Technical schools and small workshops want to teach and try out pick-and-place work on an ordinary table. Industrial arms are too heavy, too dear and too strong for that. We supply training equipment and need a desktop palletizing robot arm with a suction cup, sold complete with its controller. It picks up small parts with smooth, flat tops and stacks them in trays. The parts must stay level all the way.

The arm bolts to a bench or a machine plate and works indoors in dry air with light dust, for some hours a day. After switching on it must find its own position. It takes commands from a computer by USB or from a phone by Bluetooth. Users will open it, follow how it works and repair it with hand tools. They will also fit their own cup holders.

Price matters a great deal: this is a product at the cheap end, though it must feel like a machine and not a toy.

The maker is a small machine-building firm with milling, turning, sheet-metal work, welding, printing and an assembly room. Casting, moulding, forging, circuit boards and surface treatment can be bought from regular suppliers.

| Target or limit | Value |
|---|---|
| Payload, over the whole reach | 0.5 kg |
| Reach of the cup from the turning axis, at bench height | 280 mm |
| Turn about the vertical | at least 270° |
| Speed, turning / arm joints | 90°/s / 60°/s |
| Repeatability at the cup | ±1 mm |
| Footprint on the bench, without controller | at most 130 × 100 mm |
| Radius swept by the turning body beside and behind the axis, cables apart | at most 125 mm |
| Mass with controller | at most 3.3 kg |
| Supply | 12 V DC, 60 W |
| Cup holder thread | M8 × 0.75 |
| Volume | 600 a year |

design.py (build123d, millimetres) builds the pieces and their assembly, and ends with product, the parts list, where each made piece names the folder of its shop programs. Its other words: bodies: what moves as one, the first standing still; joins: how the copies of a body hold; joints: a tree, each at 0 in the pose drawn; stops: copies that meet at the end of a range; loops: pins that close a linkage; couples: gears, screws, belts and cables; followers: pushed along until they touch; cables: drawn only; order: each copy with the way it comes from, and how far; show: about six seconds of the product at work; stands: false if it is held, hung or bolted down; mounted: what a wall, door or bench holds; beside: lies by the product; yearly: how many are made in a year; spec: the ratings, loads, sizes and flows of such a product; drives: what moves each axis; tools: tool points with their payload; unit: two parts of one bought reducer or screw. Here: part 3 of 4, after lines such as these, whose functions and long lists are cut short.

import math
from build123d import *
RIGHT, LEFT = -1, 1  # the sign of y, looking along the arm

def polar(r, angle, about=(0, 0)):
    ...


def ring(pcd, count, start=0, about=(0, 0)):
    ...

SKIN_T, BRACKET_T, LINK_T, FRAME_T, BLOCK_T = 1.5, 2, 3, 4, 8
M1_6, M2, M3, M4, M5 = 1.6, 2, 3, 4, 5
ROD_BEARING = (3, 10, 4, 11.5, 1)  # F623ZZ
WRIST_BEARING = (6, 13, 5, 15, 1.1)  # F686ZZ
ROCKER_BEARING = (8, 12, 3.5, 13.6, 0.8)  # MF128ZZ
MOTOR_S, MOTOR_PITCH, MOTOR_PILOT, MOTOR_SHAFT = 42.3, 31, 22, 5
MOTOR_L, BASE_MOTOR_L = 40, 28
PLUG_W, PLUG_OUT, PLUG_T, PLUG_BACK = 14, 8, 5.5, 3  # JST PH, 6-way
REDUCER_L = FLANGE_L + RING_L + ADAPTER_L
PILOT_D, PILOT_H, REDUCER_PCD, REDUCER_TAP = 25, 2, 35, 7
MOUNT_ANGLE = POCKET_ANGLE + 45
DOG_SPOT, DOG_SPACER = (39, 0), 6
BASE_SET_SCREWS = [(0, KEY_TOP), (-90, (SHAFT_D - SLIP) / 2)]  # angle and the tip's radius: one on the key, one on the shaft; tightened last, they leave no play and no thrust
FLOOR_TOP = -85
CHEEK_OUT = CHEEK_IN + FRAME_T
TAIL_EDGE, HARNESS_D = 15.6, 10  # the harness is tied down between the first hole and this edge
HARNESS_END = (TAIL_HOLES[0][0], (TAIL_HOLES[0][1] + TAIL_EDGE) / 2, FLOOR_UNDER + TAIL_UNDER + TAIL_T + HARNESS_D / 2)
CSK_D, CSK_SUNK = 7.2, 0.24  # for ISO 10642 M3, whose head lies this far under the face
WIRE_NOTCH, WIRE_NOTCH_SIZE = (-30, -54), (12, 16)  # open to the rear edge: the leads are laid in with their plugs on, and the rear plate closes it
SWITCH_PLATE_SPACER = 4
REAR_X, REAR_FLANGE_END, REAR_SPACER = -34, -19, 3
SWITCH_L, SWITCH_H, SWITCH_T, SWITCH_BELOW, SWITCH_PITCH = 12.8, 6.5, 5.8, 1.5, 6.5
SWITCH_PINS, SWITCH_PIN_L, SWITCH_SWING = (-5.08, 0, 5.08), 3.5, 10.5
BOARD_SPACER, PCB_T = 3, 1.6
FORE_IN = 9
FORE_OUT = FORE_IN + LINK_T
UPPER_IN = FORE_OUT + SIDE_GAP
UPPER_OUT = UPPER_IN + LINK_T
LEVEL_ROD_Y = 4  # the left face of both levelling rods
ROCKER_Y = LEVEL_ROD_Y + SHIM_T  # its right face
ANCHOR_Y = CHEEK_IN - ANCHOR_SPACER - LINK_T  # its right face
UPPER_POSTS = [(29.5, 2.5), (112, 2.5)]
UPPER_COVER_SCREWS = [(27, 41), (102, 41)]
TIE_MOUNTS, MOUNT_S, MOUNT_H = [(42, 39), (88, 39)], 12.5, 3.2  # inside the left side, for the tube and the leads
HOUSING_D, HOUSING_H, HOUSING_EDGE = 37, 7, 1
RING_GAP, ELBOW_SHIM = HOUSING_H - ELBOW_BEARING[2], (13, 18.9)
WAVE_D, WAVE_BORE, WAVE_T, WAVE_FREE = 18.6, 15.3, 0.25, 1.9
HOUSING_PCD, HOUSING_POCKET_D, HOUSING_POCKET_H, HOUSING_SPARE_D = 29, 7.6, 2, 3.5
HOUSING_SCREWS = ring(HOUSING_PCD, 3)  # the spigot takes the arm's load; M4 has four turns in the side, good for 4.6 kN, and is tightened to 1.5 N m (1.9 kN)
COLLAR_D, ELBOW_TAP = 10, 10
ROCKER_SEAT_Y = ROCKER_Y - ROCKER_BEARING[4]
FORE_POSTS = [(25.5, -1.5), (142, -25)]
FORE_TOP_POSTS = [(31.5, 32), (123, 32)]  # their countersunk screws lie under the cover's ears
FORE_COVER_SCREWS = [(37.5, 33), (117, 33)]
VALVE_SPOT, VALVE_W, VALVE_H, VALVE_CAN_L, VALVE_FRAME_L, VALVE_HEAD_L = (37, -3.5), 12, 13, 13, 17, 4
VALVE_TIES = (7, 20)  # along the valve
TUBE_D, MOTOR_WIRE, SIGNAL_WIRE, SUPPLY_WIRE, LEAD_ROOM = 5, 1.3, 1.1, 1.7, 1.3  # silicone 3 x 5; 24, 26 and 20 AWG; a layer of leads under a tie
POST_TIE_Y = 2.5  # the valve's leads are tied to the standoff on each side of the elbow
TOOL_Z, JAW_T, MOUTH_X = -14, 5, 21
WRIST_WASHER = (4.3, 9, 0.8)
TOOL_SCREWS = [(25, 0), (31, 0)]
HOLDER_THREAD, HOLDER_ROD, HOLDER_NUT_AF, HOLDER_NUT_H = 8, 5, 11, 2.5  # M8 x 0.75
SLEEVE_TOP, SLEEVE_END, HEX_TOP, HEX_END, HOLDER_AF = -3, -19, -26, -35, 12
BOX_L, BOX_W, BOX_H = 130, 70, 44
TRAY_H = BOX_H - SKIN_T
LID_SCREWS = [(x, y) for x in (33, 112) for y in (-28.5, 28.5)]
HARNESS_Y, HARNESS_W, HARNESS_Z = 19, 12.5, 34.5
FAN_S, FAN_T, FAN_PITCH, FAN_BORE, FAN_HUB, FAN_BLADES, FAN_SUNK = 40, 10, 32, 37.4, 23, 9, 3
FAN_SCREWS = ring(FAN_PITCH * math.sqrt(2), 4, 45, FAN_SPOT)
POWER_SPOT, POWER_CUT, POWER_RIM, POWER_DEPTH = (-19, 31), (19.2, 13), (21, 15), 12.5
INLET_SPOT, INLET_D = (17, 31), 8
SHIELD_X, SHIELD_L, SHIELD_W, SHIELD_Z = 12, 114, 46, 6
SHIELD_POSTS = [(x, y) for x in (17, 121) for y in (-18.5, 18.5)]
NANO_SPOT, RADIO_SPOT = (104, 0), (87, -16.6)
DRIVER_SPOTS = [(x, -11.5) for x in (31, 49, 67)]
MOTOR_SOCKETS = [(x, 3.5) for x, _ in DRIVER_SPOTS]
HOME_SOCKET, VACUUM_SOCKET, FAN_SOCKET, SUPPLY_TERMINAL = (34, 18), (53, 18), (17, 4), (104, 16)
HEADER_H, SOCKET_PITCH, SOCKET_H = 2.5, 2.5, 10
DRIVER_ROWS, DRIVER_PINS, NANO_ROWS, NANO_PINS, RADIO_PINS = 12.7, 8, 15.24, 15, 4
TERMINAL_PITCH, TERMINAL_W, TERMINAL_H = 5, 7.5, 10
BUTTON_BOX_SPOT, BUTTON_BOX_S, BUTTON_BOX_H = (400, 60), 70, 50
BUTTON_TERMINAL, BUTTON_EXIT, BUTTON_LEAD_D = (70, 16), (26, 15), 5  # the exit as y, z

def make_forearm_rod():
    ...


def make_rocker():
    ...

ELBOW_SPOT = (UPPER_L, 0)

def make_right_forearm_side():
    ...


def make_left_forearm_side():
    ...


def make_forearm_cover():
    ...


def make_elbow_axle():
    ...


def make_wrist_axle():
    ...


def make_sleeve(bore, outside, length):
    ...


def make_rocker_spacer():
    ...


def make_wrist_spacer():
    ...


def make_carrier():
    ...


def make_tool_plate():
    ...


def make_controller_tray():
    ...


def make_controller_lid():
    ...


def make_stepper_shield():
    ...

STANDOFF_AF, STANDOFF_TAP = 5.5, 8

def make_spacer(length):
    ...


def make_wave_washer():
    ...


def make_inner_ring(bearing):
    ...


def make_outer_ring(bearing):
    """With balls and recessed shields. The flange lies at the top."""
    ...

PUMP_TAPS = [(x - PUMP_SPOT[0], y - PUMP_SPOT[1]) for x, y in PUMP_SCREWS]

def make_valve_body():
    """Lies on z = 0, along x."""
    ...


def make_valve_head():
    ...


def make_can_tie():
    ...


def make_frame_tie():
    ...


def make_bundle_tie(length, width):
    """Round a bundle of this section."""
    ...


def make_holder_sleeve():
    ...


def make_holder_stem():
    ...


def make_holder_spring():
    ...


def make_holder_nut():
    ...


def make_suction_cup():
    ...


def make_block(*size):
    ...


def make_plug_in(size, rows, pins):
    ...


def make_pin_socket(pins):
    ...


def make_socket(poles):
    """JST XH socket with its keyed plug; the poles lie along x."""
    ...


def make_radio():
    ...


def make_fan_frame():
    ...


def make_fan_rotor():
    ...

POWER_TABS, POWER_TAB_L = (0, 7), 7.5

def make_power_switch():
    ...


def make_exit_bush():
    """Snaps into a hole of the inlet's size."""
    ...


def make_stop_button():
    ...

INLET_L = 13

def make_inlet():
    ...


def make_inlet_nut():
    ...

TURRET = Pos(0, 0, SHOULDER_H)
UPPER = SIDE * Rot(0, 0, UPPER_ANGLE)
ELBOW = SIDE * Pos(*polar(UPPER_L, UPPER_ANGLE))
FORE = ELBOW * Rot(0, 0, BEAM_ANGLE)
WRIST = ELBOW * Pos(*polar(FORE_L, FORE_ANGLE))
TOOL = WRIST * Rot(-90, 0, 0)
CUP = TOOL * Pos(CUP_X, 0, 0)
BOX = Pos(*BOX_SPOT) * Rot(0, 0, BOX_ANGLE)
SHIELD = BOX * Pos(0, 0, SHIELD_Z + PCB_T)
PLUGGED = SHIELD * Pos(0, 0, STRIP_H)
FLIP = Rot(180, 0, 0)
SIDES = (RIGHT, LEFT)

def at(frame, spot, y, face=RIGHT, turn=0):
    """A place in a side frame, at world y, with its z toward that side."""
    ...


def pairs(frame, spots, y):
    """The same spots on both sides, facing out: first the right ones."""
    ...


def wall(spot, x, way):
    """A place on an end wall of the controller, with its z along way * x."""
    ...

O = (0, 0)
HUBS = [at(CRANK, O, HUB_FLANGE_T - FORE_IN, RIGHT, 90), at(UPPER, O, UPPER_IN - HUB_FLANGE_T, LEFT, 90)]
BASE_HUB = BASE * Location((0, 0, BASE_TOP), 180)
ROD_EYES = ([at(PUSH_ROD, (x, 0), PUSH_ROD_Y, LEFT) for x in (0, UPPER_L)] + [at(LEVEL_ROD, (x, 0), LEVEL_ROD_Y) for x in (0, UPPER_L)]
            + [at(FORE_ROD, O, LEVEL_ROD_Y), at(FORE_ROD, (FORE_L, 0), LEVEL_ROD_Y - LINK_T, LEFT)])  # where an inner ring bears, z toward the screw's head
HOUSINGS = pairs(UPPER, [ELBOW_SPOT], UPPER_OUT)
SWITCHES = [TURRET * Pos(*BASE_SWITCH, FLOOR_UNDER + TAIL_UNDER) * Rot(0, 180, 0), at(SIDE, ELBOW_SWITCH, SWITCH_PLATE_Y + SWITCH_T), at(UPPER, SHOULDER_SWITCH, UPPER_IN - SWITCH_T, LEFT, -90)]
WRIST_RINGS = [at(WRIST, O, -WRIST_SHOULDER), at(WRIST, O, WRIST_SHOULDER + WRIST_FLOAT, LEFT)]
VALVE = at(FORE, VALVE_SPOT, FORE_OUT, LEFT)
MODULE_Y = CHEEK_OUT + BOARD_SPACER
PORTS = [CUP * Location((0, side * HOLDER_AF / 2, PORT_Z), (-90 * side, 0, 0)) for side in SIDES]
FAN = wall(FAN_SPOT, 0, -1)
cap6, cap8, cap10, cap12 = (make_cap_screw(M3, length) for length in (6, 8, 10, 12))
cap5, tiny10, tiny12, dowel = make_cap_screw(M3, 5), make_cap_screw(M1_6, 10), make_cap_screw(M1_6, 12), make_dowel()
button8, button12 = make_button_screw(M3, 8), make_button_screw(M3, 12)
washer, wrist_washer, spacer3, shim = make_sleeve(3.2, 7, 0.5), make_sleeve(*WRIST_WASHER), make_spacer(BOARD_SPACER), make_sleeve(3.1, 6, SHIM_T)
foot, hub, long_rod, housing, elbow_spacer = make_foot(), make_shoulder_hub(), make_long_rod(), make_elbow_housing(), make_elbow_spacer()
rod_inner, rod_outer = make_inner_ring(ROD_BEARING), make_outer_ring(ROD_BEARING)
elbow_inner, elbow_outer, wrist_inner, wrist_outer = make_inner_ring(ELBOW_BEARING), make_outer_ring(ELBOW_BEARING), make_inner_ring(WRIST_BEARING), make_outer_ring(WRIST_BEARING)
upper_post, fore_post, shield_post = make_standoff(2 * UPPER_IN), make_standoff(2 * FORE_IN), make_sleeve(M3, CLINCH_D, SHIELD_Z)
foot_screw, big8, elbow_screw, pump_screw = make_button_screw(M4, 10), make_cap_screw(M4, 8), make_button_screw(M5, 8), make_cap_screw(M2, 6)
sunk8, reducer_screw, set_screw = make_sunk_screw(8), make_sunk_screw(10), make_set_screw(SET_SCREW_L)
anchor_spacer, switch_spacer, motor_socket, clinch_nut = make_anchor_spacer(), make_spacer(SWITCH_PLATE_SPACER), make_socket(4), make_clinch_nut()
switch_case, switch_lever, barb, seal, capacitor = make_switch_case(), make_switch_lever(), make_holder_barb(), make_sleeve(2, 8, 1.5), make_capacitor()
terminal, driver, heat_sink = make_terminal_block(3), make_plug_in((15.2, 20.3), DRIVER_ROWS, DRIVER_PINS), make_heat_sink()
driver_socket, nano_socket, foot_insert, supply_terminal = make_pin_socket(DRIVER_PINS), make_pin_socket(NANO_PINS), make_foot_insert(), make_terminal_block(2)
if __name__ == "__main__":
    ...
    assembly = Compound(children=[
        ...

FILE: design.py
        *[place * cap5 for place in pairs(UPPER, UPPER_COVER_SCREWS, UPPER_OUT + SKIN_T)],  # Upper cover screw
        *[place * housing for place in HOUSINGS],  # Elbow housing
        *[place * Pos(*s, HOUSING_H - HOUSING_POCKET_H) * big8 for place in HOUSINGS for s in HOUSING_SCREWS],  # Housing screw
        HOUSINGS[0] * make_sleeve(*ELBOW_SHIM, RING_GAP),  # Elbow shim-1
        HOUSINGS[1] * make_wave_washer(),  # Elbow wave washer-1
        *[place * Pos(0, 0, RING_GAP) * elbow_outer for place in HOUSINGS],  # Elbow bearing outer ring
        *[place * Pos(0, 0, RING_GAP) * elbow_inner for place in HOUSINGS],  # Elbow bearing inner ring
        *[place * Pos(0, 0, HOUSING_H) * elbow_screw for place in HOUSINGS],  # Elbow screw
        at(FORE, O, 0, LEFT) * make_elbow_axle(),  # Elbow axle-1
        *[place * elbow_spacer for place in pairs(FORE, [O], FORE_OUT)],  # Elbow spacer
        at(FORE, O, FORE_IN) * make_rocker_spacer(),  # Rocker spacer-1
        at(ELBOW, O, ROCKER_Y + LINK_T) * make_rocker(),  # Rocker-1

        at(ELBOW, O, ROCKER_SEAT_Y + ROCKER_BEARING[2]) * make_inner_ring(ROCKER_BEARING),  # Rocker bearing inner ring-1
        at(ELBOW, O, ROCKER_SEAT_Y + ROCKER_BEARING[2]) * make_outer_ring(ROCKER_BEARING),  # Rocker bearing outer ring-1

        *[place * long_rod for place in (ROD_EYES[0], ROD_EYES[2])],  # Long rod
        ROD_EYES[4] * make_forearm_rod(),  # Forearm rod-1
        *[place * rod_outer for place in ROD_EYES],  # Rod bearing outer ring
        *[place * rod_inner for place in ROD_EYES],  # Rod bearing inner ring
        *[ROD_EYES[k] * FLIP * shim for k in (0, 1, 3, 4, 5)],  # Pivot shim
        *[ROD_EYES[k] * Pos(0, 0, ROD_BEARING[2]) * button8 for k in (0, 1, 3, 4, 5)],  # Pivot screw
        ROD_EYES[2] * FLIP * make_spacer(ANCHOR_Y - LEVEL_ROD_Y),  # Anchor pivot spacer-1
        ROD_EYES[2] * Pos(0, 0, ROD_BEARING[2]) * button12,  # Anchor pivot screw-1

        at(FORE, O, -FORE_IN) * make_right_forearm_side(),  # Right forearm side-1
        at(FORE, O, FORE_OUT) * make_left_forearm_side(),  # Left forearm side-1
        *[at(FORE, s, FORE_IN) * fore_post for s in FORE_POSTS + FORE_TOP_POSTS],  # Forearm standoff
        *[place * cap8 for place in pairs(FORE, FORE_POSTS, FORE_OUT)],  # Forearm standoff screw
        *[place * sunk8 for place in pairs(FORE, FORE_TOP_POSTS, FORE_OUT - CSK_SUNK)],  # Forearm top screw
        FORE * make_forearm_cover(),  # Forearm cover-1
        *[place * cap5 for place in pairs(FORE, FORE_COVER_SCREWS, FORE_OUT + SKIN_T)],  # Forearm cover screw
        VALVE * make_valve_body(),  # Valve body-1
        VALVE * make_valve_head(),  # Valve head-1
        VALVE * Plane((VALVE_TIES[0], 0, 0), (0, -1, 0), (-1, 0, 0)).location * make_can_tie(),  # Valve can tie-1
        VALVE * Plane((VALVE_TIES[1], 0, 0), (0, -1, 0), (-1, 0, 0)).location * make_frame_tie(),  # Valve frame tie-1
        *[place * wrist_outer for place in WRIST_RINGS],  # Wrist bearing outer ring
        *[place * wrist_inner for place in WRIST_RINGS],  # Wrist bearing inner ring
        *[place * Pos(0, 0, WRIST_BEARING[2]) * wrist_washer for place in WRIST_RINGS],  # Wrist washer
        *[place * Pos(0, 0, WRIST_BEARING[2] + WRIST_WASHER[2]) * big8 for place in WRIST_RINGS],  # Wrist screw
        at(WRIST, O, 0, LEFT) * make_wrist_axle(),  # Wrist axle-1
        at(WRIST, O, BLOCK_T / 2, LEFT) * make_wrist_spacer(),  # Wrist spacer-1
        at(WRIST, O, BLOCK_T / 2) * make_carrier(),  # Carrier-1
        TOOL * Pos(0, 0, TOOL_Z) * make_tool_plate(),  # Tool plate-1
        *[TOOL * Pos(*s, TOOL_Z - JAW_T) * FLIP * button8 for s in TOOL_SCREWS],  # Tool screw
        CUP * make_holder_sleeve(),  # Holder sleeve-1
        CUP * make_holder_stem(),  # Holder stem-1
        CUP * make_holder_spring(),  # Holder coil-1
        *[place * seal for place in PORTS],  # Holder seal
        *[place * barb for place in PORTS],  # Holder barb
        CUP * Pos(0, 0, TOOL_Z + LINK_T) * make_holder_nut(),  # Holder nut-1
        CUP * Pos(0, 0, HEX_END) * make_suction_cup(),  # Suction cup-1

        BOX * make_controller_tray(),  # Controller tray-1
        BOX * make_controller_lid(),  # Controller lid-1
        *[BOX * Pos(*s, BOX_H) * cap5 for s in LID_SCREWS],  # Lid screw
        *[BOX * Pos(*s, TRAY_H - SKIN_T) * FLIP * clinch_nut for s in LID_SCREWS],  # Clinch nut
        *[wall(s, SKIN_T, 1) * clinch_nut for s in FAN_SCREWS],  # Clinch nut
        *[BOX * Pos(*s) * shield_post for s in SHIELD_POSTS],  # Shield standoff
        BOX * Pos(0, 0, SHIELD_Z) * make_stepper_shield(),  # Stepper shield-1
        *[SHIELD * Pos(*s) * cap6 for s in SHIELD_POSTS],  # Shield screw
        *[SHIELD * Location(NANO_SPOT, 90) * Pos(side * NANO_ROWS / 2, 0) * nano_socket for side in SIDES],  # Microcontroller socket
        PLUGGED * Location(NANO_SPOT, 90) * make_plug_in((17.8, 43.2), NANO_ROWS, NANO_PINS),  # Microcontroller board-1
        PLUGGED * Pos(NANO_SPOT[0] + 19, NANO_SPOT[1], HEADER_H + PCB_T) * make_block(9, 7.7, 4),  # Microcontroller USB socket-1
        *[SHIELD * Pos(x + side * DRIVER_ROWS / 2, y) * driver_socket for x, y in DRIVER_SPOTS for side in SIDES],  # Driver socket
        *[PLUGGED * Pos(*s) * driver for s in DRIVER_SPOTS],  # Stepper driver
        *[PLUGGED * Pos(*s, HEADER_H + PCB_T) * heat_sink for s in DRIVER_SPOTS],  # Driver heat sink
        SHIELD * Pos(*RADIO_SPOT) * make_pin_socket(RADIO_PINS),  # Bluetooth socket-1
        PLUGGED * Pos(*RADIO_SPOT) * make_radio(),  # Bluetooth module-1
        *[SHIELD * Pos(*s) * motor_socket for s in MOTOR_SOCKETS],  # Motor socket
        SHIELD * Pos(*HOME_SOCKET) * make_socket(6),  # Home socket-1
        SHIELD * Pos(*VACUUM_SOCKET) * make_socket(3),  # Vacuum socket-1
        SHIELD * Location(FAN_SOCKET, 90) * make_socket(2),  # Fan socket-1
        *[SHIELD * Location(s, turn) * supply_terminal for s, turn in ((SUPPLY_TERMINAL, 90), (BUTTON_TERMINAL, -90))],  # Supply terminal
        wall((HARNESS_Y, HARNESS_Z), SKIN_T + 5, 1) * make_bundle_tie(HARNESS_D, HARNESS_D),  # Harness tie-1
        FAN * make_fan_frame(),  # Fan frame-1
        FAN * make_fan_rotor(),  # Fan rotor-1
        *[wall(s, FAN_SUNK - FAN_T, -1) * cap10 for s in FAN_SCREWS],  # Fan screw
        wall(POWER_SPOT, BOX_L, 1) * make_power_switch(),  # Power switch-1
        wall(INLET_SPOT, BOX_L, 1) * make_inlet(),  # Supply inlet-1
        wall(INLET_SPOT, BOX_L - SKIN_T, -1) * make_inlet_nut(),  # Inlet nut-1
        wall(BUTTON_EXIT, BOX_L, 1) * make_exit_bush(),  # Exit bush-1
        Pos(*BUTTON_BOX_SPOT, 0) * make_block(BUTTON_BOX_S, BUTTON_BOX_S, BUTTON_BOX_H),  # Stop button box-1
        Pos(*BUTTON_BOX_SPOT, BUTTON_BOX_H) * make_stop_button(),  # Stop button-1
    ])

# ---------------------------------------------------------------- product

PLATE, SHEET, AXLE_STEEL = "aluminium 6061-T6", "aluminium 5052-H32", "stainless steel 303"
GREY, BRIGHT, BLACK = "#a3a9b5 anodised aluminium", "aluminium", "blackened steel"
PITCH = {M1_6: 0.35, M2: 0.4, M3: 0.5, M4: 0.7, M5: 0.8}
ARM_DRIVE = "NEMA 17 stepper 42 x 40, 1.5 A, 0.42 N m, with planetary reducer 10:1"
BASE_DRIVE = "NEMA 17 stepper 42 x 28, 1 A, 0.2 N m, with planetary reducer 10:1"
HOME_SWITCH = "subminiature microswitch with lever, roller, 13 x 6, 3 A"
VACUUM_PUMP = "diaphragm vacuum pump 6 V 2.5 W, 370 size"
VENT_VALVE = "miniature two-way solenoid vent valve 6 V 220 mA, normally closed, one nozzle"
STOP_BUTTON = "emergency stop button, 40 mm mushroom head, latching, released by turning, one opening contact 10 A, in a box 70 x 70 x 50"
CONVERTER_UNIT = "LM2596 step-down module, 12 V to 6 V, 2 A"
RELAY_UNIT = "relay module, one changeover contact, coil 12 V, 10 A, 5 V signal input"
CUP_HOLDER = "sprung suction cup holder M8 x 0.75, two side ports"
FAN_UNIT = "axial fan 40 x 40 x 10, 12 V 1 W"


def made(name, material=PLATE, finish=GREY):
    return {name: {"folder": name.lower().replace(" ", "_"), "material": material, "finish": finish}}


def standard(size, *names, finish=BLACK):
    return {name: {"bought": size, "finish": finish} for name in names}


def unit(bought, *parts):
    """The parts of one bought unit, each (name, finish, material, grams) or with further entries."""
    return {name: {"bought": bought, "finish": finish, "material": material, "grams": grams, **(more[0] if more else {})} for name, finish, material, grams, *more in parts}


def tapped(d, *bores, pitch=None, male=False):
    return {"threads": [{"male": male, "d": d, "pitch": pitch or PITCH[d], "from": list(a), "to": list(b)} for a, b in bores]}


def bearing(bought, name, grams):
    return unit(bought, (f"{name} outer ring", "steel", "bearing steel 100Cr6", 0.7 * grams), (f"{name} inner ring", "steel", "bearing steel 100Cr6", 0.3 * grams))


def standoff(name, length, grams):
    ends = (((0, 0, 0), (0, 0, STANDOFF_TAP)), ((0, 0, length), (0, 0, length - STANDOFF_TAP)))
    return unit(f"brass pillar M3 x {length:g}, hexagonal, tapped {STANDOFF_TAP} deep at both ends", (name, "brass", "brass C360", grams, tapped(M3, *ends)))


def spacer(name, length, finish=BRIGHT):
    return unit(f"aluminium spacer 3.2 x 6 x {length}", (name, finish, "aluminium", 0.055 * length))


def gearmotor(bought, reducer, motor, stator_g, rotor_g):
    mounts = [((x, y, 0), (x, y, -REDUCER_TAP)) for x, y in ring(REDUCER_PCD, 4, MOUNT_ANGLE)]
    return unit(bought,
                (f"{reducer} flange", BRIGHT, "aluminium", 32, tapped(M3, *mounts)), (f"{reducer} ring gear", BLACK, "steel", 85), (f"{reducer} adapter", BRIGHT, "aluminium", 34),
                (f"{reducer} plug", "black plastic", "PA6", 0.2), (f"{reducer} bearing", "steel", "steel", 4), (f"{reducer} planet", "steel", "steel", 12),
                (f"{reducer} carrier", "steel", "steel", 45),
                (f"{motor} front cap", "black paint", "aluminium", 26), (f"{motor} stator", "black paint", "steel", stator_g), (f"{motor} rear cap", "black paint", "aluminium", 29),
                (f"{motor} plug", "white plastic", "PA6", 1), (f"{motor} rotor", "steel", "steel", rotor_g), (f"{motor} bearing", "steel", "steel", 5), (f"{motor} tie rod", "zinc steel", "steel", 1.5))


def copies(name, *numbers):
    return [f"{name}-{k}" for k in numbers]


def run(name, first, last):
    return copies(name, *range(first, last + 1))


def ones(*names):
    return [f"{name}-1" for name in names]


def rings(name, *numbers):
    return copies(f"{name} outer ring", *numbers) + copies(f"{name} inner ring", *numbers)


def drive_case(reducer, motor, k):
    return ([f"{reducer} {part}-{k}" for part in ("flange", "ring gear", "adapter", "plug")] + [f"{motor} {part}-{k}" for part in ("front cap", "stator", "rear cap", "plug")]
            + run(f"{reducer} bearing", 2 * k - 1, 2 * k) + run(f"{motor} bearing", 2 * k - 1, 2 * k) + run(f"{motor} tie rod", 4 * k - 3, 4 * k))


def drive_output(reducer, k):
    return [f"{reducer} carrier-{k}"] + run(f"{reducer} planet", 3 * k - 2, 3 * k)


def drive(reducer, motor, k):
    return drive_case(reducer, motor, k) + drive_output(reducer, k) + [f"{motor} rotor-{k}"]


def home_switch(k):
    return [f"Home switch-{k}", f"Home switch lever-{k}"]


def point(frame, *spot):
    return [round(v, 3) for v in (frame * Pos(*spot)).position]


def way(frame, *direction):
    return [round(v, 5) for v in (frame * Pos(*direction)).position - frame.position]


def put(names, direction=None, travel=30):
    names = [names] if isinstance(names, str) else names
    return {"put": names, "from": direction, "travel": travel} if direction else {"put": names}


def reach_in(names, *moves):
    """Through the controller's open top; the moves lead from the place outward."""
    return {"put": names, "path": [way(BOX, *move) for move in (*moves, (0, 0, 50))]}


def group(name, *steps):
    return {"group": name, "steps": list(steps)}


def hinge(name, on, moves, at, axis, **more):
    return {"name": name, "type": "hinge", "on": on, "moves": moves, "at": at, "axis": axis, **more}


ABOVE, BELOW, FROM_LEFT, FROM_RIGHT, BEHIND = [0, 0, 1], [0, 0, -1], [0, 1, 0], [0, -1, 0], [-1, 0, 0]
PITCH_AXIS = [0, 1, 0]
CONVERTER_PARTS = ones("Converter board", "Converter coil", "Converter chip", "Converter trimmer") + run("Converter capacitor", 1, 2)
RELAY_PARTS = ones("Relay board", "Relay", "Relay load terminal", "Relay input terminal")
HOLDER_PARTS = ones("Holder sleeve", "Holder stem", "Holder coil") + run("Holder seal", 1, 2) + run("Holder barb", 1, 2)
NANO_PARTS = ones("Microcontroller board", "Microcontroller USB socket")
SOCKETS = run("Motor socket", 1, 3) + run("Driver socket", 1, 6) + run("Microcontroller socket", 1, 2) + ones("Bluetooth socket", "Home socket", "Vacuum socket", "Fan socket") + run("Supply terminal", 1, 2)
PLUG_INS = {"Microcontroller board-1": run("Microcontroller socket", 1, 2), "Bluetooth module-1": ["Bluetooth socket-1"],
            **{f"Stepper driver-{k}": run("Driver socket", 2 * k - 1, 2 * k) for k in (1, 2, 3)}}
PUMP_PARTS, VALVE_PARTS, VALVE_STRAPS = ones("Pump head", "Pump motor"), ones("Valve body", "Valve head"), ones("Valve can tie", "Valve frame tie")
HOMING = [("base switch", "turret", "Home dog-1"), ("elbow switch", "turret", "Crank-1"), ("shoulder switch", "upper arm", "Anchor-1")]  # lever, what carries it, its cam

PIECES = {
    **made("Base plate"), **made("Foot", "acetal (POM)", "black plastic"), **made("Base hub", finish=BRIGHT), **made("Turret floor"),
    **made("Right cheek"), **made("Left cheek"), **made("Rear plate", SHEET), **made("Pump bracket", SHEET), **made("Anchor"), **made("Switch plate"), **made("Switch guard", SHEET),
    **made("Anchor spacer", finish=BRIGHT), **made("Switch nut plate", SHEET, BRIGHT),
    **made("Shoulder hub", finish=BRIGHT), **made("Crank"), **made("Long rod"), **made("Forearm rod"), **made("Rocker"),
    **made("Right upper side"), **made("Left upper side"), **made("Upper cover", SHEET), **made("Right forearm side"), **made("Left forearm side"), **made("Forearm cover", SHEET),
    **made("Elbow housing", finish=BRIGHT), **made("Elbow axle", AXLE_STEEL, "stainless steel"), **made("Elbow spacer", finish=BRIGHT), **made("Rocker spacer", finish=BRIGHT),
    **made("Wrist axle", AXLE_STEEL, "stainless steel"), **made("Wrist spacer", finish=BRIGHT), **made("Carrier"), **made("Tool plate"),
    **made("Controller tray", SHEET), **made("Controller lid", SHEET), **made("Stepper shield", "FR4", "red plastic"),

    **standard("ISO4762 M3x5", "Upper cover screw", "Forearm cover screw", "Lid screw"),
    **standard("ISO4762 M3x6", "Bracket screw", "Shield screw"),
    **standard("ISO4762 M3x8", "Base hub screw", "Anchor screw", "Module screw", "Upper standoff screw", "Forearm standoff screw"),
    **standard("ISO4762 M3x10", "Home dog", "Floor screw", "Cheek screw", "Rear plate screw", "Fan screw"),
    **standard("ISO4762 M3x12", "Switch plate screw"), **standard("ISO4762 M4x8", "Housing screw", "Wrist screw"),
    **standard("ISO4762 M2x6", "Pump screw", finish="stainless steel"), **standard("ISO4762 M1.6x10", "Base switch screw", "Switch screw"), **standard("ISO4762 M1.6x12", "Elbow switch screw"),
    **standard("ISO7380 M3x8", "Pivot screw", "Tool screw", finish="stainless steel"), **standard("ISO7380 M3x12", "Anchor pivot screw", finish="stainless steel"),
    **standard("ISO7380 M4x10", "Foot screw"), **standard("ISO7380 M5x8", "Elbow screw"), **standard("ISO7380 M3x8", "Hub screw", "Anchor spacer screw"),
    **standard("ISO4026 M3x8", "Set screw", "Base set screw"), **standard("ISO2338 3x10", "Stop pin", "Cheek dowel", finish="steel"),
    **standard("ISO10642 M3x8", "Forearm top screw"), **standard("ISO10642 M3x10", "Reducer screw"),
    **standard("ISO7089 M3", "Base hub washer", finish="stainless steel"), **standard("ISO7089 M4", "Wrist washer", finish="stainless steel"),
    **standard("STANDOFF M3x6", "Shield standoff", finish="zinc steel"),
    **standard("CLINCH M3", "Clinch nut", finish="zinc steel"), **standard("JACK 5.5x2.1", "Supply inlet", finish="nickel"), **standard("ISO4035 M8x1", "Inlet nut", finish="nickel"),
    **standard("INSERT M4x6", "Foot insert", finish="brass"),
    "Elbow wave washer": {"bought": f"wave spring washer for bearing 626, {WAVE_D} x {WAVE_BORE} x {WAVE_T}, {WAVE_FREE} high, 25 N", "finish": "steel", "material": "spring steel", "grams": 0.172, "flexible": True},
    **unit("shim ring 13 x 19 x 1, DIN 988", ("Elbow shim", "steel", "steel", 1.2)), **unit("shim ring 3 x 6 x 1, DIN 988", ("Pivot shim", "steel", "steel", 0.2)),
    **unit(f"nylon spacer 3.2 x 6 x {BOARD_SPACER}", ("Module spacer", "black plastic", "PA6", 0.1)),
    **spacer("Home dog spacer", DOG_SPACER, "#1a1a1a anodised aluminium"), **spacer("Rear plate spacer", REAR_SPACER), **spacer("Switch plate spacer", SWITCH_PLATE_SPACER),
    **spacer("Anchor pivot spacer", ANCHOR_Y - LEVEL_ROD_Y), **unit("self-adhesive cable tie mount 12.5 x 12.5, nylon", ("Tie mount", "black plastic", "PA6", 0.3)),
    **standoff("Upper standoff", 2 * UPPER_IN, 4.6), **standoff("Forearm standoff", 2 * FORE_IN, 3),

    **bearing("flanged ball bearing F623ZZ 3 x 10 x 4", "Rod bearing", 1.8), **bearing("flanged ball bearing F686ZZ 6 x 13 x 5", "Wrist bearing", 3),
    **bearing("flanged ball bearing MF128ZZ 8 x 12 x 3.5", "Rocker bearing", 1.2), **bearing("flanged ball bearing F6702ZZ 15 x 21 x 4", "Idle bearing", 3.6),
    **standard("BEARING 698", "Elbow bearing outer ring", "Elbow bearing inner ring", finish="steel"),
    **bearing("double-row angular contact ball bearing 3803-2Z 17 x 26 x 7", "Slewing bearing", 11),
    **gearmotor(ARM_DRIVE, "Reducer", "Motor", 145, 95), **gearmotor(BASE_DRIVE, "Base reducer", "Base motor", 70, 52),
    **unit(HOME_SWITCH, ("Home switch", "black plastic", "PBT", 0.7), ("Home switch lever", "stainless steel", "stainless spring steel 301", 0.2)),

    **unit(VACUUM_PUMP, ("Pump head", "#ece9dc plastic", "ABS", 17, tapped(M2, *[((x, y, 0), (x, y, -4.5)) for x, y in PUMP_TAPS])), ("Pump motor", "zinc steel", "steel", 48)),
    **unit(VENT_VALVE, ("Valve body", "nickel", "steel", 14), ("Valve head", "white plastic", "acetal (POM)", 2)),
    **{name: {"bought": "cable tie 2.5 x 100, nylon, 80 N", "finish": "black plastic", "material": "PA6", "grams": 0.2, "flexible": True}
       for name in ("Valve can tie", "Valve frame tie", "Rear plate tie", "Tail tie", "Loop tie", "Mount tie", "Post tie", "Harness tie")},
    **unit(CONVERTER_UNIT, ("Converter board", "#1557b0 plastic", "FR4", 3), ("Converter capacitor", BRIGHT, "aluminium", 1), ("Converter coil", "black plastic", "ferrite", 4),
           ("Converter chip", "black plastic", "epoxy", 1.5), ("Converter trimmer", "#1f6fd6 plastic", "PBT", 0.7)),
    **unit(RELAY_UNIT, ("Relay board", "#b3261e plastic", "FR4", 4), ("Relay", "#1e88e5 plastic", "PBT", 9), ("Relay load terminal", "#2e9e4f plastic", "PA6", 2),
           ("Relay input terminal", "#1f5fd6 plastic", "PA6", 2)),
    **unit(CUP_HOLDER, ("Holder sleeve", "nickel", "brass", 5, tapped(HOLDER_THREAD, ((0, 0, SLEEVE_TOP), (0, 0, TOOL_Z)), pitch=0.75, male=True)), ("Holder stem", "nickel", "brass", 14),
           ("Holder coil", "stainless steel", "stainless steel 304", 0.3), ("Holder seal", "#b5402f plastic", "fibre", 0.1), ("Holder barb", "nickel", "brass", 1.5)),
    **unit("panel nut M8 x 0.75, 11 across flats", ("Holder nut", "nickel", "brass", 1.2, tapped(HOLDER_THREAD, ((0, 0, 0), (0, 0, HOLDER_NUT_H)), pitch=0.75))),
    **unit("bellows suction cup 20 mm, 1.5 folds, silicone, push-on", ("Suction cup", "#c3d2f0 plastic", "silicone", 2)),

    **unit("Arduino Nano, ATmega328P, 7 to 12 V", ("Microcontroller board", "#1557b0 plastic", "FR4", 6), ("Microcontroller USB socket", "nickel", "steel", 1)),
    **unit("TMC2209 stepper driver module with heat sink, 5.5 to 28 V, 2 A rms", ("Stepper driver", "#2e7d4f plastic", "FR4", 1.5), ("Driver heat sink", BRIGHT, "aluminium", 1)),
    **unit("Bluetooth Low Energy serial module, 4-pin, 5 V", ("Bluetooth module", "#1557b0 plastic", "FR4", 2)),
    **{name: {"bought": f"JST XH {poles}-way socket with keyed plug, 3 A", "finish": "white plastic", "material": "PA6", "grams": 0.2 * poles}
       for name, poles in (("Motor socket", 4), ("Home socket", 6), ("Vacuum socket", 3), ("Fan socket", 2))},
    **{name: {"bought": f"pin header, female 1x{pins}, 2.54 mm pitch, 8.5 mm high", "finish": "black plastic", "material": "PBT", "grams": 0.04 * pins}
       for name, pins in (("Driver socket", DRIVER_PINS), ("Microcontroller socket", NANO_PINS), ("Bluetooth socket", RADIO_PINS))},
    **unit("two-pole screw terminal, 5 mm pitch, 10 A", ("Supply terminal", "#2e9e4f plastic", "PA6", 1.5)),
    **unit(FAN_UNIT, ("Fan frame", "black plastic", "PBT", 9), ("Fan rotor", "black plastic", "PBT", 5)),
    **unit("rectangular rocker switch 21 x 15, cut-out 19.2 x 13, 1-pole, 6 A", ("Power switch", "black plastic", "PA6", 4)),
    **unit(STOP_BUTTON, ("Stop button box", "#f2c500 plastic", "ABS", 80), ("Stop button", "#d0352b plastic", "PA6", 40)),
    **unit("snap-in cable bush for an 8 mm hole and a 5 mm cable, nylon", ("Exit bush", "black plastic", "PA6", 0.4)),
}

BODIES = {
    "base": [],
    "turret": ones("Turret floor", "Slewing bearing outer ring", "Right cheek", "Left cheek", "Rear plate", "Anchor", "Switch plate", "Switch guard", "Pump bracket", "Anchor pivot spacer", "Anchor pivot screw")
    + ones("Rear plate tie", "Tail tie", "Switch nut plate") + ["Stop pin-2"] + run("Cheek dowel", 1, 4) + run("Rear plate spacer", 1, 2) + run("Anchor spacer screw", 1, 2)
    + drive_case("Base reducer", "Base motor", 1) + drive_case("Reducer", "Motor", 1) + drive_case("Reducer", "Motor", 2) + run("Home switch", 1, 2) + PUMP_PARTS + CONVERTER_PARTS + RELAY_PARTS
    + run("Floor screw", 1, 4) + run("Cheek screw", 1, 4) + run("Reducer screw", 1, 8) + run("Module spacer", 1, 4) + run("Module screw", 1, 4) + ["Rod bearing inner ring-3"]
    + [c for name in ("Rear plate screw", "Anchor spacer", "Anchor screw", "Switch plate spacer", "Switch plate screw", "Base switch screw", "Elbow switch screw", "Bracket screw", "Pump screw") for c in run(name, 1, 2)],
    "upper arm": ones("Right upper side", "Left upper side", "Upper cover", "Idle bearing outer ring") + drive_output("Reducer", 2) + ["Home switch-3", "Shoulder hub-2", "Set screw-2"]
    + run("Hub screw", 5, 8) + run("Switch screw", 1, 2) + run("Upper standoff", 1, 2) + run("Upper standoff screw", 1, 4) + run("Upper cover screw", 1, 4) + run("Elbow housing", 1, 2)
    + run("Housing screw", 1, 6) + run("Elbow bearing outer ring", 1, 2) + ones("Elbow shim", "Elbow wave washer", "Loop tie", "Post tie") + ["Switch nut plate-2"]
    + run("Tie mount", 1, 2) + run("Mount tie", 1, 2),
    "crank": ones("Crank", "Shoulder hub", "Set screw", "Idle bearing inner ring", "Rod bearing inner ring", "Pivot shim", "Pivot screw") + drive_output("Reducer", 1) + run("Hub screw", 1, 4),
    "push rod": ["Long rod-1"] + copies("Rod bearing outer ring", 1, 2),
    "forearm": ones("Right forearm side", "Left forearm side", "Forearm cover", "Elbow axle", "Rocker spacer", "Rocker bearing inner ring") + VALVE_PARTS + VALVE_STRAPS
    + ["Rod bearing inner ring-2", "Pivot shim-2", "Pivot screw-2", "Post tie-2"] + run("Forearm standoff", 1, 4) + run("Forearm standoff screw", 1, 4) + run("Forearm top screw", 1, 4) + run("Forearm cover screw", 1, 4)
    + [c for name in ("Elbow spacer", "Elbow screw", "Elbow bearing inner ring", "Wrist bearing outer ring") for c in run(name, 1, 2)],
    "level rod": ["Long rod-2"] + copies("Rod bearing outer ring", 3, 4),
    "rocker": ones("Rocker", "Rocker bearing outer ring") + copies("Rod bearing inner ring", 4, 5) + copies("Pivot shim", 3, 4) + copies("Pivot screw", 3, 4),
    "forearm rod": ["Forearm rod-1"] + copies("Rod bearing outer ring", 5, 6),
    "tool": ones("Carrier", "Wrist axle", "Wrist spacer", "Tool plate", "Holder nut", "Suction cup") + HOLDER_PARTS + ["Rod bearing inner ring-6", "Pivot shim-5", "Pivot screw-5"]
    + [c for name in ("Wrist bearing inner ring", "Wrist washer", "Wrist screw", "Tool screw") for c in run(name, 1, 2)],
    "base rotor": ["Base motor rotor-1"], "elbow rotor": ["Motor rotor-1"], "shoulder rotor": ["Motor rotor-2"], "fan": ["Fan rotor-1"],
    **{lever: [f"Home switch lever-{k}"] for k, (lever, _, _) in enumerate(HOMING, 1)},
}

JOINS = [
    ["Idle bearing outer ring-1", "Right upper side-1", "press"], ["Rocker bearing outer ring-1", "Rocker-1", "press"],
    ["Wrist bearing outer ring-1", "Right forearm side-1", "press"], ["Slewing bearing outer ring-1", "Turret floor-1", "press"],
    # medium-strength retaining compound, which a puller parts
    ["Slewing bearing inner ring-1", "Base hub-1", "glue"], ["Idle bearing inner ring-1", "Shoulder hub-1", "glue"], ["Elbow bearing outer ring-1", "Elbow housing-1", "glue"],
    ["Stop pin-1", "Base hub-1", "press"], ["Stop pin-2", "Switch plate-1", "press"], *[[pin, "Turret floor-1", "press"] for pin in run("Cheek dowel", 1, 4)],
    *[[f"Rod bearing outer ring-{k}", rod, "press"] for k, rod in enumerate(copies("Long rod", 1, 1, 2, 2) + copies("Forearm rod", 1, 1), 1)],
    *[[strap, held, "tie"] for strap in VALVE_STRAPS for held in ("Valve body-1", "Left forearm side-1")],
    ["Suction cup-1", "Holder stem-1", "press"],  # pushed over a barb by hand
    ["Power switch-1", "Controller tray-1", "snap"], ["Exit bush-1", "Controller tray-1", "snap"],
    *[[post, "Controller tray-1", "press"] for post in run("Shield standoff", 1, 4) + run("Clinch nut", 1, 8)],
    *[[strip, "Stepper shield-1", "solder"] for strip in SOCKETS],
    *[[module, strip, "press"] for module, strips in PLUG_INS.items() for strip in strips],  # plugged in and pulled out by hand
    *[[f"Foot insert-{k}", foot, "press"] for k, foot in enumerate(copies("Foot", 1, 1, 2, 2), 1)],  # knurled and melted in
    ["Rear plate tie-1", "Rear plate-1", "tie"], ["Tail tie-1", "Turret floor-1", "tie"], ["Post tie-1", "Upper standoff-2", "tie"], ["Post tie-2", "Forearm standoff-1", "tie"],
    *[join for k in (1, 2) for join in ([f"Tie mount-{k}", "Left upper side-1", "glue"], [f"Mount tie-{k}", f"Tie mount-{k}", "tie"])],
]

ORDER = [
    *[group(f"foot {k}", put(f"Foot-{k}"), put(run("Foot insert", 2 * k - 1, 2 * k), ABOVE)) for k in (1, 2)],
    group("base", put("Base plate-1"), put("@foot 1", BELOW), put("@foot 2", BELOW), put(run("Foot screw", 1, 4), ABOVE), put("Home dog spacer-1", ABOVE), put("Home dog-1", ABOVE)),
    put("@base"),
    group("base hub", put("Base hub-1"), put("Stop pin-1", ABOVE)),
    group("floor", put("Turret floor-1"), put(rings("Slewing bearing", 1), BELOW), put(run("Cheek dowel", 1, 2), FROM_RIGHT), put(run("Cheek dowel", 3, 4), FROM_LEFT),
          put(drive("Base reducer", "Base motor", 1), ABOVE, 40), put(run("Floor screw", 1, 4), BELOW), put("@base hub", BELOW),
          *[put(f"Base set screw-{k}", way(BASE_HUB, *polar(1, angle), 0)) for k, (angle, _) in enumerate(BASE_SET_SCREWS, 1)],
          put(home_switch(1), BELOW), put("Switch guard-1", BELOW), put(run("Base switch screw", 1, 2), ABOVE)),
    put("@floor", ABOVE, 40), put(run("Base hub washer", 1, 4), BELOW), put(run("Base hub screw", 1, 4), BELOW),  # the base is turned over for these

    # the elbow's switch is set to its stop pin here, with a gauge in the crank's place
    group("elbow switch", put("Switch plate-1"), put("Stop pin-2", FROM_RIGHT), put(home_switch(2), FROM_LEFT), put("Switch nut plate-1", FROM_LEFT), put(run("Elbow switch screw", 1, 2), FROM_RIGHT)),
    group("right cheek", put("Right cheek-1"), put(drive("Reducer", "Motor", 1), FROM_RIGHT, 40), put(run("Reducer screw", 1, 4), FROM_LEFT),
          put(run("Switch plate spacer", 1, 2), FROM_LEFT), put("@elbow switch", FROM_LEFT), put(run("Switch plate screw", 1, 2), FROM_RIGHT),
          put(run("Module spacer", 1, 2), FROM_RIGHT, 10), put(CONVERTER_PARTS, FROM_RIGHT, 10), put(run("Module screw", 1, 2), FROM_RIGHT, 12)),
    {"put": ["@right cheek"], "path": [[0, -5, 0], [0, 0, 5], [0, -45, 0]]}, put(run("Cheek screw", 1, 2), FROM_RIGHT),  # over the home dog

    *[group(f"housing {k}", put(f"Elbow housing-{k}"), put(under, side), put(rings("Elbow bearing", k), side)) for k, under, side in ((1, "Elbow shim-1", FROM_RIGHT), (2, "Elbow wave washer-1", FROM_LEFT))],
    group("push rod", put("Long rod-1"), put(rings("Rod bearing", 1), FROM_LEFT), put(rings("Rod bearing", 2), FROM_LEFT)),
    group("level rod", put("Long rod-2"), put(rings("Rod bearing", 3), FROM_RIGHT), put(rings("Rod bearing", 4), FROM_RIGHT)),
    group("forearm rod", put("Forearm rod-1"), put(rings("Rod bearing", 5), FROM_RIGHT), put(rings("Rod bearing", 6), FROM_LEFT)),
    group("crank", put("Crank-1"), put("Shoulder hub-1", FROM_LEFT), put(run("Hub screw", 1, 4), FROM_LEFT)),
    group("tool", put("Tool plate-1"), put(HOLDER_PARTS, BELOW), put("Holder nut-1", ABOVE), put("Suction cup-1", BELOW)),
    group("carrier", put("Carrier-1"), put("@tool", [1, 0, 0]), put(run("Tool screw", 1, 2), BELOW)),
    group("anchor", put("Anchor-1"), put(run("Anchor spacer", 1, 2), FROM_LEFT), put(run("Anchor spacer screw", 1, 2), FROM_RIGHT)),
    group("levelling", put("Rocker-1"), put(rings("Rocker bearing", 1), FROM_RIGHT), put(copies("Pivot shim", 3, 4), FROM_RIGHT), put("@level rod", FROM_RIGHT), put("@forearm rod", FROM_RIGHT),
          put(copies("Pivot screw", 3, 4), FROM_RIGHT), put("Anchor pivot spacer-1", FROM_LEFT), put("@anchor", FROM_LEFT), put("Anchor pivot screw-1", FROM_RIGHT)),
    group("right forearm", put("Right forearm side-1"), put(rings("Wrist bearing", 1), FROM_RIGHT), put(run("Forearm standoff", 1, 4), FROM_LEFT),
          put(run("Forearm standoff screw", 1, 2) + run("Forearm top screw", 1, 2), FROM_RIGHT)),
    group("left forearm", put("Left forearm side-1"), put(VALVE_PARTS, FROM_LEFT), {"put": VALVE_STRAPS, "in_place": "tied"}),
    group("left upper", put("Left upper side-1"), put("Shoulder hub-2", FROM_RIGHT), put(run("Hub screw", 5, 8), FROM_RIGHT), put("@housing 2", FROM_LEFT), put(run("Housing screw", 4, 6), FROM_LEFT),
          put(home_switch(3), FROM_RIGHT), put("Switch nut plate-2", FROM_RIGHT), put(run("Switch screw", 1, 2), FROM_LEFT), put(run("Tie mount", 1, 2), FROM_RIGHT)),
    group("left cheek", put("Left cheek-1"), put(run("Module spacer", 3, 4), FROM_LEFT), put(RELAY_PARTS, FROM_LEFT), put(run("Module screw", 3, 4), FROM_LEFT),
          put("Pump bracket-1", FROM_LEFT), put(run("Bracket screw", 1, 2), FROM_LEFT), put(PUMP_PARTS, BELOW), put(run("Pump screw", 1, 2), ABOVE),
          put(drive("Reducer", "Motor", 2), FROM_LEFT, 70), put(run("Reducer screw", 5, 8), FROM_RIGHT)),
    # the arm lies on its right side, and is stacked up to the left cheek
    group("arm", put("Right upper side-1"), put(rings("Idle bearing", 1), FROM_RIGHT), put("@housing 1", FROM_RIGHT), put(run("Housing screw", 1, 3), FROM_RIGHT),
          put(run("Upper standoff", 1, 2), FROM_LEFT), put(run("Upper standoff screw", 1, 2), FROM_RIGHT),
          put("@crank", FROM_LEFT, 40), put("Elbow spacer-1", FROM_LEFT, 40), put("@right forearm", FROM_LEFT, 40), put("Elbow axle-1", FROM_LEFT, 50), put("Elbow screw-1", FROM_RIGHT),
          put(copies("Pivot shim", 1, 2), FROM_LEFT, 40), put("@push rod", FROM_LEFT, 40), put(copies("Pivot screw", 1, 2), FROM_LEFT, 40),
          put("Wrist axle-1", FROM_LEFT, 50), put("Wrist washer-1", FROM_RIGHT), put("Wrist screw-1", FROM_RIGHT), put("@carrier", FROM_LEFT, 50), put("Wrist spacer-1", FROM_LEFT),
          put("Pivot shim-5", FROM_LEFT), put("@levelling", FROM_LEFT), put("Pivot screw-5", FROM_LEFT), put("Rocker spacer-1", FROM_LEFT), {"put": run("Post tie", 1, 2), "in_place": "tied"},
          put("@left forearm", FROM_LEFT), put(run("Forearm standoff screw", 3, 4) + run("Forearm top screw", 3, 4), FROM_LEFT), put(rings("Wrist bearing", 2), FROM_LEFT),
          put("Wrist washer-2", FROM_LEFT), put("Wrist screw-2", FROM_LEFT), put("Elbow spacer-2", FROM_LEFT),
          put("@left upper", FROM_LEFT), put(run("Upper standoff screw", 3, 4), FROM_LEFT), put("Elbow screw-2", FROM_LEFT),
          put("@left cheek", FROM_LEFT, 50), put(run("Anchor screw", 1, 2), FROM_LEFT), put("Set screw-2", way(HUBS[1], -1, 0, 0))),
    put("@arm", FROM_LEFT, 70), put(run("Cheek screw", 3, 4), FROM_LEFT), put("Set screw-1", way(HUBS[0], -1, 0, 0)),
    put(run("Rear plate spacer", 1, 2), FROM_RIGHT), put("Rear plate-1", BEHIND), put(run("Rear plate screw", 1, 2), FROM_RIGHT),
    {"put": ones("Rear plate tie", "Tail tie", "Loop tie") + run("Mount tie", 1, 2), "in_place": "tied"},
    put("Forearm cover-1", way(FORE, 0, 1, 0)), put(run("Forearm cover screw", 1, 2), FROM_RIGHT), put(run("Forearm cover screw", 3, 4), FROM_LEFT),
    put("Upper cover-1", way(UPPER, 0, 1, 0)), put(run("Upper cover screw", 1, 2), FROM_RIGHT), put(run("Upper cover screw", 3, 4), FROM_LEFT),

    group("shield", put("Stepper shield-1"), put(SOCKETS, ABOVE), put(NANO_PARTS, ABOVE), *[put([f"Stepper driver-{k}", f"Driver heat sink-{k}"], ABOVE) for k in (1, 2, 3)],
          put("Bluetooth module-1", ABOVE)),
    group("controller", put("Controller tray-1"), put(run("Shield standoff", 1, 4), BELOW), reach_in(copies("Clinch nut", 1, 3), (0, 0, -5), (0, 15, 0)),
          reach_in(copies("Clinch nut", 2, 4), (0, 0, -5), (0, -15, 0)), reach_in(run("Clinch nut", 5, 8), (1, 0, 0), (0, 12, 0), (5, 0, 0)),
          put("@shield", ABOVE, 50), put(run("Shield screw", 1, 4), ABOVE, 50),
          put("Exit bush-1", way(BOX, 1, 0, 0)), put("Power switch-1", way(BOX, 1, 0, 0)), put("Supply inlet-1", way(BOX, 1, 0, 0)), reach_in(["Inlet nut-1"], (-15, 0, 0), (0, -5, 0)),
          put(ones("Fan frame", "Fan rotor"), way(BOX, -1, 0, 0)), put(run("Fan screw", 1, 4), way(BOX, -1, 0, 0)), {"put": ["Harness tie-1"], "in_place": "tied"},
          put("Controller lid-1", ABOVE), put(run("Lid screw", 1, 4), ABOVE)),
    put("@controller", way(BOX, 0, -1, 0), 100),
    put(ones("Stop button box", "Stop button"), ABOVE),
]


def leg(body, frame, *spots):
    return [(body, (frame * Pos(*s)).position) for s in spots]

def headings(stops):
    """The direction at each point of a route: along its first and last stretch, and rounding the corners between."""
    steps = [b[1] - a[1] for a, b in zip(stops, stops[1:])]
    return [steps[0].normalized(), *[(a / a.dot(a) + b / b.dot(b)).normalized() for a, b in zip(steps, steps[1:])], steps[-1].normalized()]


def cable(d, finish, stops):
    return {"d": d, "finish": finish, "through": [[body, [round(v, 2) for v in spot], [round(v, 3) for v in heading]] for (body, spot), heading in zip(stops, headings(stops))]}


def leads(colours, d, pitch, across, stops):
    """Wires side by side: at the first point they stand one pitch apart along across, then they close up."""
    side, sides = Vector(*across), []
    for k, heading in enumerate(headings(stops)):
        side = (side - heading * side.dot(heading)).normalized()
        sides.append(side * (d + (pitch - d) * (1, 0.8, 0.3, 0)[min(k, 3)]))
    return [cable(d, f"{colour} plastic", [(body, spot + s * (n - (len(colours) - 1) / 2)) for (body, spot), s in zip(stops, sides)]) for n, colour in enumerate(colours)]


def turret(*spots):
    return leg("turret", TURRET, *spots)


def in_box(*spots):
    return leg("base", BOX, *spots)


def on_link(body, frame, *spots):
    """Points (along, across, world y) on a link."""
    return leg(body, frame, *[(u, v, -y) for u, v, y in spots])


def beside(stops, y):
    return [(body, spot + Vector(0, y, 0)) for body, spot in stops]


def through_notch(dz):
    """Under the rear plate's flange and through the right cheek's notch, to the back of the base's reducer."""
    z, y = WIRE_NOTCH[1] + dz, -CHEEK_OUT - REAR_SPACER / 2
    return turret((REAR_FLANGE_END + 1.5, y - 0.2, z), (-23.5, y, z), (-27.8, -23, z), (-27.5, -12, z - 2), (-27, -3, -61 + dz / 2))


def on_mount(k, across, up):
    """Under the tie of a mount in the upper arm, toward the elbow."""
    u, v = TIE_MOUNTS[k]
    return on_link("upper arm", UPPER, *[(u + along, v + across, UPPER_IN - MOUNT_H - up) for along in (-3, 3)])


def on_post(body, frame, spot, along, *ys):
    """Under the tie on a standoff."""
    return on_link(body, frame, *[(spot[0] + along, spot[1] + (STANDOFF_AF + LEAD_ROOM) / 2, POST_TIE_Y + y) for y in ys])


def valve_lead(k):
    """From the turret to the valve. It crosses the elbow close round the axle, in the free plane between push rod and levelling rods; k is -1 or 1."""
    s, r = 0.6 * k, COLLAR_D / 2 + 3.5 + 0.6 * k
    return (beside(SERVICE_LOOP, 4 + s) + on_mount(0, 1.2 + s, LEAD_ROOM / 2) + on_mount(1, s, LEAD_ROOM / 2)
            + on_link("upper arm", UPPER, (98 + s, 35 + s, 8.5), (102.5 + s, 23, 8), (105 + s, 10.5, 7.8), (109 + s, 6.2, 7.5)) + on_post("upper arm", UPPER, UPPER_POSTS[1], s, 1.7, -1.7)
            + on_link("upper arm", UPPER, (116, 6.5 + s, -2), (*polar(r, 110, ELBOW_SPOT), -2)) + on_link("rocker", ELBOW, (*polar(r, 105), -2))
            + on_link("forearm", FORE, (*polar(r, 75), -2), (12, 5 + s, -2), (21.5, 2.3 + s, -2)) + on_post("forearm", FORE, FORE_POSTS[0], -s, -1.7, 1.7)
            + on_link("forearm", FORE, (30, 2.5 + s, 7), (45 + s, 9 + s, 7.5), (52 + k, 9.5, 13), (53 + k, 7, 17.5), (53 + k, VALVE_SPOT[1] + VALVE_W / 2, 18.5)))


def from_socket(spot, *more):
    return in_box((*spot, SOCKET_TOP), (*spot, SOCKET_TOP + 4), *more, (17, HARNESS_Y, HARNESS_Z - 1), (9, HARNESS_Y, HARNESS_Z))


TUBE = "#c3d2f0 silicone"
RED, BLUE, GREEN, DARK, WHITE, PURPLE, YELLOW = "#d0352b", "#1d55d8", "#139c8c", "#1a1a1a", "#eeeeee", "#6b3fa0", "#e2d24a"
PHASES = (RED, BLUE, GREEN, DARK)
SOCKET_TOP, ENTRY_Z = SHIELD_Z + PCB_T + SOCKET_H, SHIELD_Z + PCB_T + TERMINAL_H / 2
PLUG_X, PLUG_Y = -MOTOR_S / 2 - PLUG_OUT, CHEEK_OUT + REDUCER_L + MOTOR_L - PLUG_BACK - PLUG_T / 2
BASE_PLUG_Z = FLOOR_TOP + REDUCER_L + BASE_MOTOR_L - PLUG_BACK - PLUG_T / 2
PAD_Y, PIN_END = -MODULE_Y - PCB_T, -SWITCH_BELOW - SWITCH_PIN_L
SWITCH_LEADS, SWITCH_SPAN = (0, PIN_END, SWITCH_T / 2), SWITCH_PINS[2] - SWITCH_PINS[0]  # on the outer pins: the common and the opening contact
INTO_WRAP = turret((-29, 8, -68), (-33, 13.5, -77), (-41, 16, -84))
ROUND_LEFT_CHEEK = turret((-26, 6, -66), (-22, 19, -73), (-15, 28.5, -80), (-4, 31, -86))
# The loop at the shoulder is 115 long, and the way round the rod ends is 108 with the upper arm level.
SERVICE_LOOP = (turret((-35, 2, -32), (-45, -8, -37), (-56, -17, -38), (-67, -19, -28))
                + on_link("upper arm", UPPER, (-18, 67, -13.5), (-4, 59, -8), (8, 48.5, -3), (20, 43, 1)))
ELBOW_ARCH, ARCH_R = on_link("upper arm", UPPER, (108, 42.5, 3.5)), 45  # the rods' eyes reach to 39 from the elbow; the tube slides under the forearm's cover
ELBOW_ARCH += on_link("upper arm", UPPER, (*polar(ARCH_R, 99, ELBOW_SPOT), 1.5)) + on_link("rocker", ELBOW, (*polar(ARCH_R, 100), 0)) + on_link("forearm", FORE, (*polar(ARCH_R - 2, 80), 0))

# Electrics
#   12 V, 5 A: plug-in supply with its own current limit, inlet, power switch (it latches and cuts the drives, the pump and the fan), terminal, 5 A fuse, transistor against
#   swapped poles; feeds the drivers through the second terminal and the stop button's opening contact, the Nano through a diode, the fan through a 0.2 A and the vacuum socket through a 0.75 A resettable fuse
#   drivers' voltage, behind the stop button: input A7. Under 9 V the Nano drops its program and the drivers, leaves the relay as it is, and moves again only when told to home
#   5 V, 0.1 A: the Nano's regulator; driver logic, Bluetooth module and the pull-ups of the home switches
#   6 V, 2 A: converter on the right cheek; feeds the pump (0.4 A) through the relay's closing contact and the vent valve (0.22 A) through its opening one
#   base, shoulder and elbow motor: TMC2209 drivers 1, 2 and 3, set to 1, 1.4 and 1.4 A rms of their 2 (1.8 W each at most, under the fan); motor sockets 1, 2 and 3; four 24 AWG leads each, in the harness
#   base, shoulder and elbow home switch: inputs A2, A1 and A0; home socket; a pair each, in the harness, on the opening contact, so that a broken lead stops the axis
#   relay: output A3; vacuum socket (12 V, ground, signal); three leads in the harness, whose 12 V and ground branch to the converter
#   a resistor on the shield holds the relay's signal on while the Nano starts, and the program leaves it on until told to let go, so that a part still held doesn't drop
#   relay on: the pump draws and the valve is shut, and the cup holds 14 N at -0.53 bar; relay off: the valve draws and vents the cup; no supply: the valve stays shut
#   fan: fan socket; its own pair
CABLES = [
    # the harness, in spiral wrap, is tied at both ends and lies in a wide loop so that the turret can turn; its 21 leads are drawn only where they leave the wrap
    cable(HARNESS_D, "black plastic", in_box((10, HARNESS_Y, HARNESS_Z), (1, HARNESS_Y, HARNESS_Z), (-4, HARNESS_Y, HARNESS_Z - 0.3))
          + leg("base", Location(), (123, -57.5, 25), (99, -52, 10), (76, -38, 5.2), (60, -16, 5.2), (52, 30, 5.2), (30, 110, 5.2), (16, 174, 5.2), (4, 234, 5.2), (-26, 257, 5.2), (-70, 239, 5.2))
          + leg("turret", Location(), (-145, 45, 5.2), (-107, 27, 7)) + turret((-62, 19, -97), (-42, 15.5, -85.3), (HARNESS_END[0] - 3, *HARNESS_END[1:]), (HARNESS_END[0] + 2, *HARNESS_END[1:]))),
    # motors
    *leads(PHASES, MOTOR_WIRE, 3, ABOVE, turret((PLUG_X, -PLUG_Y, 0), (-34, -PLUG_Y + 0.5, -1), (-39, -93, -7), (-32, -66, -28), (-19, -44, -48), (-14, -32.5, -53.5)) + through_notch(0) + INTO_WRAP),
    *leads(PHASES, MOTOR_WIRE, 3, ABOVE, turret((PLUG_X, PLUG_Y, 0), (-34, PLUG_Y, -0.5), (-40, 96, -11), (-35, 80, -22), (-29, 56, -23), (-35, 35, -26), (-37.2, 24.5, -38), (-36.8, 23.5, -52),
                                                (-37, 21, -68), (-38, 17.5, -79), (-42, 16, -84.5))),
    *leads(PHASES, MOTOR_WIRE, 3, FROM_LEFT, turret((PLUG_X, 0, BASE_PLUG_Z), (-33, 0, BASE_PLUG_Z), (-38.5, 4, -22.5), (-37.5, 10, -26), (-31, 12, -31), (-28.6, 11, -39), (-29, 9, -54)) + INTO_WRAP),
    *[wire for spot in MOTOR_SOCKETS for wire in leads(PHASES, MOTOR_WIRE, SOCKET_PITCH, way(BOX, 1, 0, 0), from_socket(spot, (spot[0] - 6, 11, 30)))],
    # home switches
    *leads((YELLOW, YELLOW), SIGNAL_WIRE, SWITCH_SPAN, way(SWITCHES[0], 1, 0, 0), leg("turret", SWITCHES[0], SWITCH_LEADS, (0, PIN_END - 2, SWITCH_T / 2))
           + turret((-31, -20.5, -89), (-28.5, -17, -81), (-29, -6, -74), (-31, 7, -74), (-35, 14, -79), (-41, 16, -84))),
    *leads((YELLOW, YELLOW), SIGNAL_WIRE, SWITCH_SPAN, way(SWITCHES[1], 1, 0, 0), leg("turret", SWITCHES[1], SWITCH_LEADS, (0, PIN_END - 0.5, 0))
           + turret((-29.5, -5.5, -35.5), (-28, -5, -42), (-27.5, -4, -53)) + INTO_WRAP),
    *leads((WHITE, DARK), SIGNAL_WIRE, SWITCH_SPAN, way(SWITCHES[2], 1, 0, 0), leg("upper arm", SWITCHES[2], SWITCH_LEADS, (0, PIN_END - 4, SWITCH_T / 2))
           + on_link("upper arm", UPPER, (52, 29, 9), (52, 36, 8.2)) + (beside(SERVICE_LOOP, 6.5) + on_mount(0, -1.2, LEAD_ROOM / 2))[::-1] + turret((-28.5, 6, -36), (-29.5, 5, -52)) + INTO_WRAP),
    *leads((YELLOW, YELLOW, WHITE, DARK, YELLOW, YELLOW), SIGNAL_WIRE, SOCKET_PITCH, way(BOX, 1, 0, 0), from_socket(HOME_SOCKET, (HOME_SOCKET[0] - 5, HARNESS_Y, 30))),
    # converter, relay, pump and valve
    *leads((RED, DARK, WHITE), SIGNAL_WIRE, SOCKET_PITCH, way(BOX, 1, 0, 0), from_socket(VACUUM_SOCKET, (VACUUM_SOCKET[0] - 8, HARNESS_Y, 31))),
    cable(SIGNAL_WIRE, f"{WHITE} plastic", turret((-9, PAD_Y, -78.5), (-9.5, PAD_Y - 2, -78.5), (-13.5, -35, -75), (-14, -33, -66), (-14, -29.5, -59)) + through_notch(-3.4) + INTO_WRAP),
    cable(SIGNAL_WIRE, f"{PURPLE} plastic", turret((8, PAD_Y, -78.5), (8, PAD_Y - 1.5, -79.5), (2, -34.5, -83), (-12, -35, -81), (-15.5, -33, -68), (-15, -29, -61)) + through_notch(-4.6) + INTO_WRAP),
    *leads((RED, DARK, WHITE), SIGNAL_WIRE, TERMINAL_PITCH, [1, 0, 0], turret((17.5, 37.5, -34.3), (17.5, 38.5, -30), (14, 43, -26.5), (5, 42, -31), (0, 35, -39), (-5, 29, -47), (-18, 27.5, -59), (-29, 15, -69))
           + INTO_WRAP[1:]),
    cable(SIGNAL_WIRE, f"{WHITE} plastic", turret((-9, PAD_Y, -38.5), (-9.5, PAD_Y - 1.5, -38.8), (-13, -34, -41), (-14, -31.5, -46), (-14.5, -29, -49.5)) + through_notch(3.4) + ROUND_LEFT_CHEEK
          + turret((8, 35, -89.5), (15, 35.6, -88.5), (17.5, 35.6, -83.7))),
    cable(SIGNAL_WIRE, f"{DARK} plastic", turret((8, PAD_Y, -38.5), (8, PAD_Y - 1.5, -37.8), (3, -34, -34), (-10, -34.5, -35), (-15.5, -32.5, -42), (-15.5, -28.8, -47.5))
          + through_notch(4.6) + ROUND_LEFT_CHEEK[:2] + turret((-25, 29, -83), (-27, 38, -92), (-23, 44, -92))),
    cable(SIGNAL_WIRE, f"{RED} plastic", turret((12.5, 35.6, -83.7), (12.5, 36, -86), (8, 41, -90), (0, 45, -92), (-7, 44, -91.5))),
    cable(SIGNAL_WIRE, f"{RED} plastic", turret((22.5, 34.5, -83.7), (21.5, 34.3, -86), (15, 34, -88.5), (6, 33.5, -89.5)) + ROUND_LEFT_CHEEK[::-1] + turret((-26, 1, -52), (-27, 3, -37))
          + valve_lead(-1)),
    cable(SIGNAL_WIRE, f"{DARK} plastic", turret((-23, 44, -91.5), (-26, 41, -92), (-28.5, 32, -85), (-27.5, 18, -72), (-27, 4, -54), (-27, 4.5, -37)) + valve_lead(1)),
    # in the controller: inlet, switch, terminal and fan
    cable(SUPPLY_WIRE, f"{RED} plastic", in_box((BOX_L - INLET_L, 15.5, 32), (112, 14.5, 32), (102, 4, 33), (102, -8, 32), (BOX_L - POWER_DEPTH - POWER_TAB_L, POWER_SPOT[0] + POWER_TABS[1], POWER_SPOT[1]))),
    cable(SUPPLY_WIRE, f"{RED} plastic", in_box((BOX_L - POWER_DEPTH - POWER_TAB_L, POWER_SPOT[0], POWER_SPOT[1]), (105, POWER_SPOT[0], 30.5), (95, -8, 29.5), (88, 7, 27), (86, 13, 20), (94, 13.5, ENTRY_Z + 1),
                                                (SUPPLY_TERMINAL[0] - TERMINAL_W / 2, SUPPLY_TERMINAL[1] - TERMINAL_PITCH / 2, ENTRY_Z))),
